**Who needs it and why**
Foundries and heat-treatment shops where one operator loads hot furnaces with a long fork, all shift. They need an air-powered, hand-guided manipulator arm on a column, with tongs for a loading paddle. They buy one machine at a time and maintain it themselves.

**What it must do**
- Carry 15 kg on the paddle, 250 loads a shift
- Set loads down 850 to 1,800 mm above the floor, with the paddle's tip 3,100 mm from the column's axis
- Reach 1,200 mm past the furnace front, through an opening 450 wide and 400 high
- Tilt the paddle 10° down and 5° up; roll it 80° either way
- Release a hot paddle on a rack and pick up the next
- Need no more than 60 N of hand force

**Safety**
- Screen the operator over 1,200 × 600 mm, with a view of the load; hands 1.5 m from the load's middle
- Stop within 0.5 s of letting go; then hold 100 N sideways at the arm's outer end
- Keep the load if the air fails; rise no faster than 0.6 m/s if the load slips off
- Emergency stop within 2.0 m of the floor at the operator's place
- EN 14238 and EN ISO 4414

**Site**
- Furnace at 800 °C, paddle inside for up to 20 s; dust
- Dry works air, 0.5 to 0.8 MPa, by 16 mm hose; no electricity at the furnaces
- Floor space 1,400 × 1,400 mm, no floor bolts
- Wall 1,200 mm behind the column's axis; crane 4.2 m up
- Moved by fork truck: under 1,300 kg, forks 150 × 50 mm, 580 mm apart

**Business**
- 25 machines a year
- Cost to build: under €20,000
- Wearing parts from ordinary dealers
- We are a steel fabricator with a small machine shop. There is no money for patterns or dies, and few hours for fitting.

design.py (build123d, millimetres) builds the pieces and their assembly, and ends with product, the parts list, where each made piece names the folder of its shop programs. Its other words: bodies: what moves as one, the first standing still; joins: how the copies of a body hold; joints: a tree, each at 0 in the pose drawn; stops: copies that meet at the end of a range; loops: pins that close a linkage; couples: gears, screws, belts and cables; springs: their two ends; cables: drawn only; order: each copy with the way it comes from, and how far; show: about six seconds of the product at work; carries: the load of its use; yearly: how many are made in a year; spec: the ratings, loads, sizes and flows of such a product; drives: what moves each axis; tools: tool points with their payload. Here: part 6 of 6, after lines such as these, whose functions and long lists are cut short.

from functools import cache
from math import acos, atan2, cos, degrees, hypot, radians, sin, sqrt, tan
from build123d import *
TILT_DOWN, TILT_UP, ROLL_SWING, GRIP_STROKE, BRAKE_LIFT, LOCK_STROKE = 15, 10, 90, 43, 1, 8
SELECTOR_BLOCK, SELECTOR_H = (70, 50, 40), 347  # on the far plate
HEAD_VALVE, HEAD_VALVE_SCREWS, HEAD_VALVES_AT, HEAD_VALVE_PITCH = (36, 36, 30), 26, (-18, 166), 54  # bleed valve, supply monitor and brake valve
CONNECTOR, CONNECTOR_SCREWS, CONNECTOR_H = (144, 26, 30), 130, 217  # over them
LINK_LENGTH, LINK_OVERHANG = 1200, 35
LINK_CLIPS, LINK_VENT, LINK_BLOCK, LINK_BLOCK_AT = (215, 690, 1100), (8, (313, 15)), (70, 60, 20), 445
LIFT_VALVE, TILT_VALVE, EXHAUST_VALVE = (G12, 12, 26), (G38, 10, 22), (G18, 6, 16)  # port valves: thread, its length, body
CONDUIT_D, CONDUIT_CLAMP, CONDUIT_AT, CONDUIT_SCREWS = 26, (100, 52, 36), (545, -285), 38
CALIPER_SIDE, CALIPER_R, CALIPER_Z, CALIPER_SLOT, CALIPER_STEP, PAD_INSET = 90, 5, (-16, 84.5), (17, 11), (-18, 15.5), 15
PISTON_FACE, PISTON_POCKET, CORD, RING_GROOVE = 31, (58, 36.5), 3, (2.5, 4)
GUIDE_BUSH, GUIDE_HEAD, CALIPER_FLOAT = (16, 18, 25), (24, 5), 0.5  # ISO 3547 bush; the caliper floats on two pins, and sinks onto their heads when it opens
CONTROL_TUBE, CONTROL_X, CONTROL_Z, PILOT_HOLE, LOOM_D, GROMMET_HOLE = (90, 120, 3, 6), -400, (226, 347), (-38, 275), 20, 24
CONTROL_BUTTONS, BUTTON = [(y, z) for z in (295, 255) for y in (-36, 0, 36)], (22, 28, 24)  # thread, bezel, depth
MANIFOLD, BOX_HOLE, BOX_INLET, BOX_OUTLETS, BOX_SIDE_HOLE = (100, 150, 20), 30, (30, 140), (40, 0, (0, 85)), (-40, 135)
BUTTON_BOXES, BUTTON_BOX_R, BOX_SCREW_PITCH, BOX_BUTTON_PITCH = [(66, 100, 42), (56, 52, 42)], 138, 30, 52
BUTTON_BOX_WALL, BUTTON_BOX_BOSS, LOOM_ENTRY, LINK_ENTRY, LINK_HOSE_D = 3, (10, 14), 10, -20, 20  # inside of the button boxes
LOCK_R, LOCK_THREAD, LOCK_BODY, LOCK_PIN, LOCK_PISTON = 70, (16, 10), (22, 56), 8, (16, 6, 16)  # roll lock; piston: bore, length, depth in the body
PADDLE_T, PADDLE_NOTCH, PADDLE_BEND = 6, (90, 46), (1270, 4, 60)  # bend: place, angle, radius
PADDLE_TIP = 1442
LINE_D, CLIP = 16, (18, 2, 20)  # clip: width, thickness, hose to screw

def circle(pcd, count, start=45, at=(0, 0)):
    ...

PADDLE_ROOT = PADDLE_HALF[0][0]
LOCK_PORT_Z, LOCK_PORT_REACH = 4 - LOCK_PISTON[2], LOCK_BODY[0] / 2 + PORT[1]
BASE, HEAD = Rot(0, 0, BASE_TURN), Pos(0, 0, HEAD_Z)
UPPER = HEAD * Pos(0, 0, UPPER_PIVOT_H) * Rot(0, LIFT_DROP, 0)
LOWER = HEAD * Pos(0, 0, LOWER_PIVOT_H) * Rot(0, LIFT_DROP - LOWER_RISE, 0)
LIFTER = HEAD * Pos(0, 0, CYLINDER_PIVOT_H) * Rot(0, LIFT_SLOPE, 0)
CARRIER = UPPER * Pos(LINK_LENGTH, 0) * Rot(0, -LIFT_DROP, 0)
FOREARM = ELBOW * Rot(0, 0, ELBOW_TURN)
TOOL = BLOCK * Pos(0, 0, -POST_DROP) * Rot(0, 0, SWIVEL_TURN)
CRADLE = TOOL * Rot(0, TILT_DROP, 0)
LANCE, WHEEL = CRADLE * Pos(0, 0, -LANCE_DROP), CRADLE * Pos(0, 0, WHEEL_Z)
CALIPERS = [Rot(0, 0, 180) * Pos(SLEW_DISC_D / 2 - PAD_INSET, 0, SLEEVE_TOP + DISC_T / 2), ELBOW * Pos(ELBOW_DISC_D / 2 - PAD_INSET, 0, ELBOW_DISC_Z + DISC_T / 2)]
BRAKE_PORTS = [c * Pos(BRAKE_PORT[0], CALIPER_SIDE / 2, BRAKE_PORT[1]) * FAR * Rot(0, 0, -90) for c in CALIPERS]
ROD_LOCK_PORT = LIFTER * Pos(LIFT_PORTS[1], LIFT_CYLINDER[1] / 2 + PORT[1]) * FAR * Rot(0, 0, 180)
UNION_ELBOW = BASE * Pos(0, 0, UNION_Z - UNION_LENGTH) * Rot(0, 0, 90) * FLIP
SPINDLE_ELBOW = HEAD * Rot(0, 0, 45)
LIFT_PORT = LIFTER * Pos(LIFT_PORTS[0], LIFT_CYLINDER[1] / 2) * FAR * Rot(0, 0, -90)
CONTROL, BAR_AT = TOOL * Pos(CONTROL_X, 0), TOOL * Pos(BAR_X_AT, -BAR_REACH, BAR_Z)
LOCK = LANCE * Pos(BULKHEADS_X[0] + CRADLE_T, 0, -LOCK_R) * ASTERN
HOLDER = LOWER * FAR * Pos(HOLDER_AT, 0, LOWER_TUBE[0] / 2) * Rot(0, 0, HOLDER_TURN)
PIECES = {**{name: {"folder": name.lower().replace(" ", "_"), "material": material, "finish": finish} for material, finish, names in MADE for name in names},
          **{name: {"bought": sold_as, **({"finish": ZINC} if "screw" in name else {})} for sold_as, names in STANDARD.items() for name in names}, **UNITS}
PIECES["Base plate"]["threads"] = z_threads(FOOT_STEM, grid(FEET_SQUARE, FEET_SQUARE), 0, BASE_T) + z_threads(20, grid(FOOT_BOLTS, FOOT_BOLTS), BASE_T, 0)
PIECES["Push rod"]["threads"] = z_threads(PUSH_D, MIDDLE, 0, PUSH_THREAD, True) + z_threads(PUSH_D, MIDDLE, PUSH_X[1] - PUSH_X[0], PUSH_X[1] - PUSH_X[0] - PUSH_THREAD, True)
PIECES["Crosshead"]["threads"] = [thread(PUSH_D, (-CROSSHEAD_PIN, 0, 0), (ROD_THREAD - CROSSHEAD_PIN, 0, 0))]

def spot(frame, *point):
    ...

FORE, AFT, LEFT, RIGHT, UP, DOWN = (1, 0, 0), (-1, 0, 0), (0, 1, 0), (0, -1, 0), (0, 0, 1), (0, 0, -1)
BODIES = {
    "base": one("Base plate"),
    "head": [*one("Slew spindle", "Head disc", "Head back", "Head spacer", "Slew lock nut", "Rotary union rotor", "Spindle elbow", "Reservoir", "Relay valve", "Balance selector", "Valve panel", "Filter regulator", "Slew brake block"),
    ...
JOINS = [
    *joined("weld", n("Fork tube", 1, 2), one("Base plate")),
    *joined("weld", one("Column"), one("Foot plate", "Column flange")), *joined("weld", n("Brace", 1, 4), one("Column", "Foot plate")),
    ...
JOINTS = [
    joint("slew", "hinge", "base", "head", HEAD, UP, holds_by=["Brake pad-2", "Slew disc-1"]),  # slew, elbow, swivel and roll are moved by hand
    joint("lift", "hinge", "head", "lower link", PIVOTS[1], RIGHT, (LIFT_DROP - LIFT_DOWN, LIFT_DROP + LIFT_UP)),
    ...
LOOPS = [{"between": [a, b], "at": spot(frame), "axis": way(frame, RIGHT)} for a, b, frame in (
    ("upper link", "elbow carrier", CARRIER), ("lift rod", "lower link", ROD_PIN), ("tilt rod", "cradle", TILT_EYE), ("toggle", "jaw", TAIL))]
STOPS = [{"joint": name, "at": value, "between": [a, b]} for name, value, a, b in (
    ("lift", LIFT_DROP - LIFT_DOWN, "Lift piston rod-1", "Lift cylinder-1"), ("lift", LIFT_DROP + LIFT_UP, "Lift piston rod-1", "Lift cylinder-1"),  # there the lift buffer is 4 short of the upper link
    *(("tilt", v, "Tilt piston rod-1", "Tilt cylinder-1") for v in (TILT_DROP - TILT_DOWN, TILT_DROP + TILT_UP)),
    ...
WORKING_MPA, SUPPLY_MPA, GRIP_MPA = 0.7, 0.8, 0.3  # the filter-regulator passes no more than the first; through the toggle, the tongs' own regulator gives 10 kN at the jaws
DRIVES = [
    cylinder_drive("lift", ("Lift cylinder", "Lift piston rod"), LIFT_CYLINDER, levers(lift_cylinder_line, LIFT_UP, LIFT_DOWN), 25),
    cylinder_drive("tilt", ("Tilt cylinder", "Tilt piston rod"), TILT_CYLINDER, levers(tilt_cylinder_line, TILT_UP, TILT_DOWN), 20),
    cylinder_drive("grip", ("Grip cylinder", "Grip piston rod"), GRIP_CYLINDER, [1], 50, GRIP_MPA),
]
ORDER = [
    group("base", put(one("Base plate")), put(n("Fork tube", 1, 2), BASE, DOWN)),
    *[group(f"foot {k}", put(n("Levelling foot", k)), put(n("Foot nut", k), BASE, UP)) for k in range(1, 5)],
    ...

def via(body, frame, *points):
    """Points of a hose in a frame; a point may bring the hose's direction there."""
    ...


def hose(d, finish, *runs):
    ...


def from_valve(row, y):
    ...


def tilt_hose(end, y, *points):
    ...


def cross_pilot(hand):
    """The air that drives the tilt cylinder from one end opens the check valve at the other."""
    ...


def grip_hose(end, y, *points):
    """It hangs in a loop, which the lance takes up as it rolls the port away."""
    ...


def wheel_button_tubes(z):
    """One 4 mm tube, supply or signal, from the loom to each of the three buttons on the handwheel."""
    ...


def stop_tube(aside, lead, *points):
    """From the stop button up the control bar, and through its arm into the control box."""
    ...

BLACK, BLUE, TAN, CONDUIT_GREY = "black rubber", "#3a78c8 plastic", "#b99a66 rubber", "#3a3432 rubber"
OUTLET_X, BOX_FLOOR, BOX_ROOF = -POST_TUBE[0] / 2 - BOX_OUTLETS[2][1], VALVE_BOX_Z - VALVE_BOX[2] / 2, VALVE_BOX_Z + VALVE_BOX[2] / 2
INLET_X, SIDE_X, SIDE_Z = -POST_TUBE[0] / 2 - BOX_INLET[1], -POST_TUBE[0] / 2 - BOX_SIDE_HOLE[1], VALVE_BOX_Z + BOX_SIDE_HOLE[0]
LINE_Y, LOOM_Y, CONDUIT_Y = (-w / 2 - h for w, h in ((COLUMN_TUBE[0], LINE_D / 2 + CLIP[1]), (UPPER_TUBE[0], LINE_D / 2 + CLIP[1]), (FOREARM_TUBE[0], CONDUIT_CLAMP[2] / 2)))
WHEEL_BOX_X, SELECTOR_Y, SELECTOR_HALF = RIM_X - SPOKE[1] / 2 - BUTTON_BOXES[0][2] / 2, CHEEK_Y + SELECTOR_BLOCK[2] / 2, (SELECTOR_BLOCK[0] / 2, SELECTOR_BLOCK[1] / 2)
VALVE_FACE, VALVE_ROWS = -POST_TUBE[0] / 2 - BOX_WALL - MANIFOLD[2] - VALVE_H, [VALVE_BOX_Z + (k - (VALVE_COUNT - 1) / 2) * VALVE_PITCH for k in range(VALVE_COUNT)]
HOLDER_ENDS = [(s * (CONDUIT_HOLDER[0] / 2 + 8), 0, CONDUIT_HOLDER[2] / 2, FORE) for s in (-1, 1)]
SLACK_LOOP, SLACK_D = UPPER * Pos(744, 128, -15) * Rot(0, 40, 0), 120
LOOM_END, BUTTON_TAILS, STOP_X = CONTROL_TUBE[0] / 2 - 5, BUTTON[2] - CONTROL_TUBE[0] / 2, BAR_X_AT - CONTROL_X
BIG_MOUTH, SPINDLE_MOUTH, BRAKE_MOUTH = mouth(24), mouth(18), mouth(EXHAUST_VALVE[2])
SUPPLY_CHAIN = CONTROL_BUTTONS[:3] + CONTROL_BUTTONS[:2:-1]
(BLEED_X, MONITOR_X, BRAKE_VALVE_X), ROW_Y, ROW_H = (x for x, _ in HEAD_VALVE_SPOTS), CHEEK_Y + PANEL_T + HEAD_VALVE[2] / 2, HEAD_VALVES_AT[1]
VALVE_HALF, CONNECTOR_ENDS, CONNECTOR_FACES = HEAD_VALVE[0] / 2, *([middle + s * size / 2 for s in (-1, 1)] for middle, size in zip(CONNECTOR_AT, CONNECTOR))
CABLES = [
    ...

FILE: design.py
    *[hose(4, BLUE, via("head", HEAD, (x, ROW_Y, CONNECTOR_FACES[1]), (x, ROW_Y, SELECTOR_H - SELECTOR_HALF[1]))) for x in (10, 16)],  # loaded, bare
    hose(4, BLUE, via("head", HEAD, (BRAKE_VALVE_X, ROW_Y, CONNECTOR_FACES[1], UP), (45, 125, 275)), via("lift barrel", LIFTER, (105, 110, 15)), via("lift barrel", LIFT_PORT, (0, -LIFT_VALVE[2] / 2, 20, LEFT))),  # run
    hose(8, BLACK, via("head", HEAD, (BRAKE_VALVE_X, ROW_Y + HEAD_VALVE[2] / 2, ROW_H + 8, LEFT), (28, 158, 215, UP), (35, 155, 285)),
         via("lift barrel", LIFTER, (110, 140, 65), (230, 112, 50), (430, 84, 20)), via("lift barrel", ROD_LOCK_PORT, (*BRAKE_MOUTH, AFT))),  # brake valve to the rod lock
    hose(8, BLACK, via("head", HEAD, (-172, -129, 296), (-222, -100, 235), (-217, -64, 120)), via("slew caliper", BRAKE_PORTS[0], (*BRAKE_MOUTH, AFT))),

    hose(LINE_D, BLACK, via("head", HEAD, (CONNECTOR_ENDS[0], ROW_Y, CONNECTOR_H, AFT), (-152, 72, 240), (-160, 0, 268), (-150, -65, 278), (-172, -129, 296), (-234, -143, 346), (-228, -113, 421), (-101, -96, 463), (-12, -116, 527), (50, -113, 546)),
         via("upper link", UPPER, (98, -100, -14), (LINK_CLIPS[0], LOOM_Y, 0, FORE), (460, LOOM_Y - 2, -26), (LINK_CLIPS[1], LOOM_Y, 0, FORE), (897, LOOM_Y - 2, -17), (LINK_CLIPS[2], LOOM_Y, 0, FORE), (LINK_CLIPS[2] + 25, LOOM_Y, 0, FORE))),
    hose(8, BLACK, via("upper link", UPPER, (LINK_CLIPS[2] + 25, LOOM_Y, 0, FORE), (LINK_LENGTH - 10, -60, 34)),
         via("elbow carrier", CARRIER, (65, -64, -18), (140, -64, -56), (205, -40, -64), (242, 28, -85), (245, 58, -140)), via("elbow caliper", BRAKE_PORTS[1], (*BRAKE_MOUTH, AFT))),
    hose(LINE_D, BLACK, via("upper link", UPPER, (LINK_CLIPS[1] + 15, LOOM_Y - 2, -12), (742, -54, -44), (772, -24, -56), (790, 40, -54)), via("upper link", SLACK_LOOP, *[(x, y, 0) for x, y in circle(SLACK_D, 8, 0)[:6]]),
         via("lower link", HOLDER, HOLDER_ENDS[0])),  # its loop on the far side pays out as the links shift along each other
    hose(CONDUIT_D, CONDUIT_GREY, via("lower link", HOLDER, *HOLDER_ENDS), via("lower link", LOWER, (850, 78, -190), (905, 50, -330), (985, 0, -450), (1120, -40, -525), (1245, -78, -502)),
         via("forearm", FOREARM, (115, -155, -535), (200, -85, -405), (330, CONDUIT_Y - 2, -300), (CONDUIT_AT[0] - 55, CONDUIT_Y, CONDUIT_AT[1], FORE), (CONDUIT_AT[0] + 55, CONDUIT_Y, CONDUIT_AT[1], FORE), (727, -65, -412, DOWN)),
         via("tool frame", TOOL, (-166, -57, 826), (INLET_X, -BOX_INLET[0], BOX_ROOF + 20, DOWN), (INLET_X, -BOX_INLET[0], BOX_ROOF - 10, DOWN))),
    hose(12, BLUE, via("tool frame", TOOL, (INLET_X, -BOX_INLET[0], BOX_ROOF - 10, DOWN), (VALVE_FACE, -BOX_INLET[0], VALVE_ROWS[2], FORE))),
    *[hose(12, BLUE, via("tool frame", TOOL, (SIDE_X, 65 * s, SIDE_Z, (0, -s, 0)), (VALVE_FACE, 15 * s, VALVE_ROWS[1] - 8, FORE))) for s in (-1, 1)],

    tilt_hose(0, -14, (OUTLET_X + 4, -12, 425, DOWN), (OUTLET_X - 25, -6, 392, AFT)), tilt_hose(1, -26, (OUTLET_X, -28, 400), (OUTLET_X - 45, -12, 325)), cross_pilot(1), cross_pilot(-1),
    grip_hose(1, 14, (-275, 150, -10), (-285, 145, -115)), grip_hose(0, 26, (-340, 165, 0), (-410, 150, -115)),
    hose(6, BLACK, from_valve(2, 20), via("tool frame", TOOL, (OUTLET_X - 8, 20, BOX_FLOOR - 10, DOWN), (OUTLET_X - 8, 24, BOX_FLOOR - 150), (-140, 75, 220), (-165, 130, 60)),
         via("cradle", LANCE, (-176, 110, 0), (-178, 65, -LOCK_R, RIGHT)), via("cradle", LOCK, (-LOCK_PORT_REACH, 0, LOCK_PORT_Z, FORE))),
    hose(LOOM_D, BLACK, via("tool frame", TOOL, (SIDE_X, -65, SIDE_Z, RIGHT), (SIDE_X, -80, SIDE_Z, RIGHT), (-175, -162, 500, DOWN), (-205, -112, 370), (-285, -62, 288)),
         via("tool frame", CONTROL, (LOOM_END + 10, *PILOT_HOLE, AFT), (LOOM_END, *PILOT_HOLE, AFT))),
    *[hose(4, BLUE, via("tool frame", CONTROL, (BUTTON_TAILS, y, z, FORE), (LOOM_END, PILOT_HOLE[0] + y / 8, PILOT_HOLE[1] + (z - PILOT_HOLE[1]) / 5, FORE))) for y, z in CONTROL_BUTTONS],
    *[stop_tube(0, lead, (LOOM_END, PILOT_HOLE[0] + lead, PILOT_HOLE[1], FORE)) for lead in (-3, 3)],
    stop_tube(-5, 0, (BUTTON_TAILS, SUPPLY_CHAIN[0][0], SUPPLY_CHAIN[0][1] + 6, AFT)),
    *[hose(4, BLUE, via("tool frame", CONTROL, (BUTTON_TAILS, ya, za + 6, FORE), (BUTTON_TAILS + 20, (ya + yb) / 2, (za + zb) / 2 + 6), (BUTTON_TAILS, yb, zb + 6, AFT))) for (ya, za), (yb, zb) in zip(SUPPLY_CHAIN, SUPPLY_CHAIN[1:])],
    # The handwheel's loom hangs in a loop, which pays out as the wheel turns and the cradle tilts.
    hose(LOOM_D, BLACK, via("tool frame", TOOL, (SIDE_X, 65, SIDE_Z, LEFT), (SIDE_X, 80, SIDE_Z, LEFT), (-175, 162, 500, DOWN), (-205, 200, 250)),
         via("cradle", CRADLE, (-265, 235, -20), (-366, 235, -110, AFT), (-460, 175, 0)),
         via("handwheel", WHEEL, (-550, 124, 114, AFT), (WHEEL_BOX_X, BUTTON_BOX_R - LOOM_ENTRY, BUTTON_BOXES[0][1] / 2, DOWN))),
    hose(LINK_HOSE_D, BLACK, via("handwheel", WHEEL, (WHEEL_BOX_X, BUTTON_BOX_R - BUTTON_BOXES[0][0] / 2, LINK_ENTRY, RIGHT), (WHEEL_BOX_X - 4, 0, -32, RIGHT),
                                 (WHEEL_BOX_X, BUTTON_BOXES[1][0] / 2 - BUTTON_BOX_R, 0, RIGHT))),
    *[tube for z in (BUTTON_BOXES[0][2] / 2 + lead for lead in (-1, 3)) for tube in wheel_button_tubes(z)],
]

FREE = {"slew brake": BRAKE_LIFT, "elbow brake": BRAKE_LIFT, "slew caliper": -CALIPER_FLOAT, "elbow caliper": -CALIPER_FLOAT}
LOCKED = dict.fromkeys(FREE, 0)

product = {
    "name": "Pneumatic column manipulator arm with furnace tongs",
    "yearly": 25,
    "pieces": PIECES,
    "bodies": BODIES,
    "joins": JOINS,
    "joints": JOINTS,
    "loops": LOOPS,
    "stops": STOPS,
    "couples": [{"follows": "handwheel", "drive": "roll", "between": ["Sprocket-1", "Sprocket-2"], "belt": "Chain-1"}],
    "springs": [{"copy": f"Brake spring-{k + 1}", "from": [moving, spot(c, 0, 0, PISTON_POCKET[1])], "to": [fixed, spot(c, 0, 0, CALIPER_Z[1])]}
                for k, (c, moving, fixed) in enumerate(zip(CALIPERS, ("slew brake", "elbow brake"), ("slew caliper", "elbow caliper")))],
    "drives": DRIVES,
    "carries": [{"on": ["Paddle-1"], "newtons": 150}],
    "tools": [{"on": "Paddle-1", "at": spot(LANCE, (PADDLE_ROOT + PADDLE_TIP) / 2, 0, PADDLE_T / 2), "payload_kg": 15}],
    "cables": CABLES,
    "order": ORDER,
    "show": [
        {"move": FREE, "seconds": 0.2},
        {"move": {"lift": 40, "elbow": 45, "swivel": 30, "tilt": 6}, "seconds": 1.6},
        {"move": {"slew": -30, "tilt": -10, "lift": 28}, "seconds": 1},
        {"move": {**LOCKED, "roll lock": LOCK_STROKE}, "seconds": 0.2},
        {"move": {"roll": 90}, "seconds": 0.7},
        {"move": {"roll": 0}, "seconds": 0.5},
        {"move": {**FREE, "roll lock": 0, "tilt": 0}, "seconds": 0.5},
        {"move": {"slew": 0, "lift": 0, "elbow": 0, "swivel": 0}, "seconds": 1.4},
        {"move": {**LOCKED, "grip": 18}, "seconds": 0.4},
        {"move": {"grip": 0}, "seconds": 0.4},
    ],
    "spec": {"grams": 1_040_000, "flows": [{"of": "air", "bar": 10 * SUPPLY_MPA, "in": spot(UNION_ELBOW, SPINDLE_MOUTH[0] - 3, *SPINDLE_MOUTH[1:]), "out": spot(SPINDLE_ELBOW, SPINDLE_MOUTH[0] - 3, *SPINDLE_MOUTH[1:]), "bore": 8}]},
}
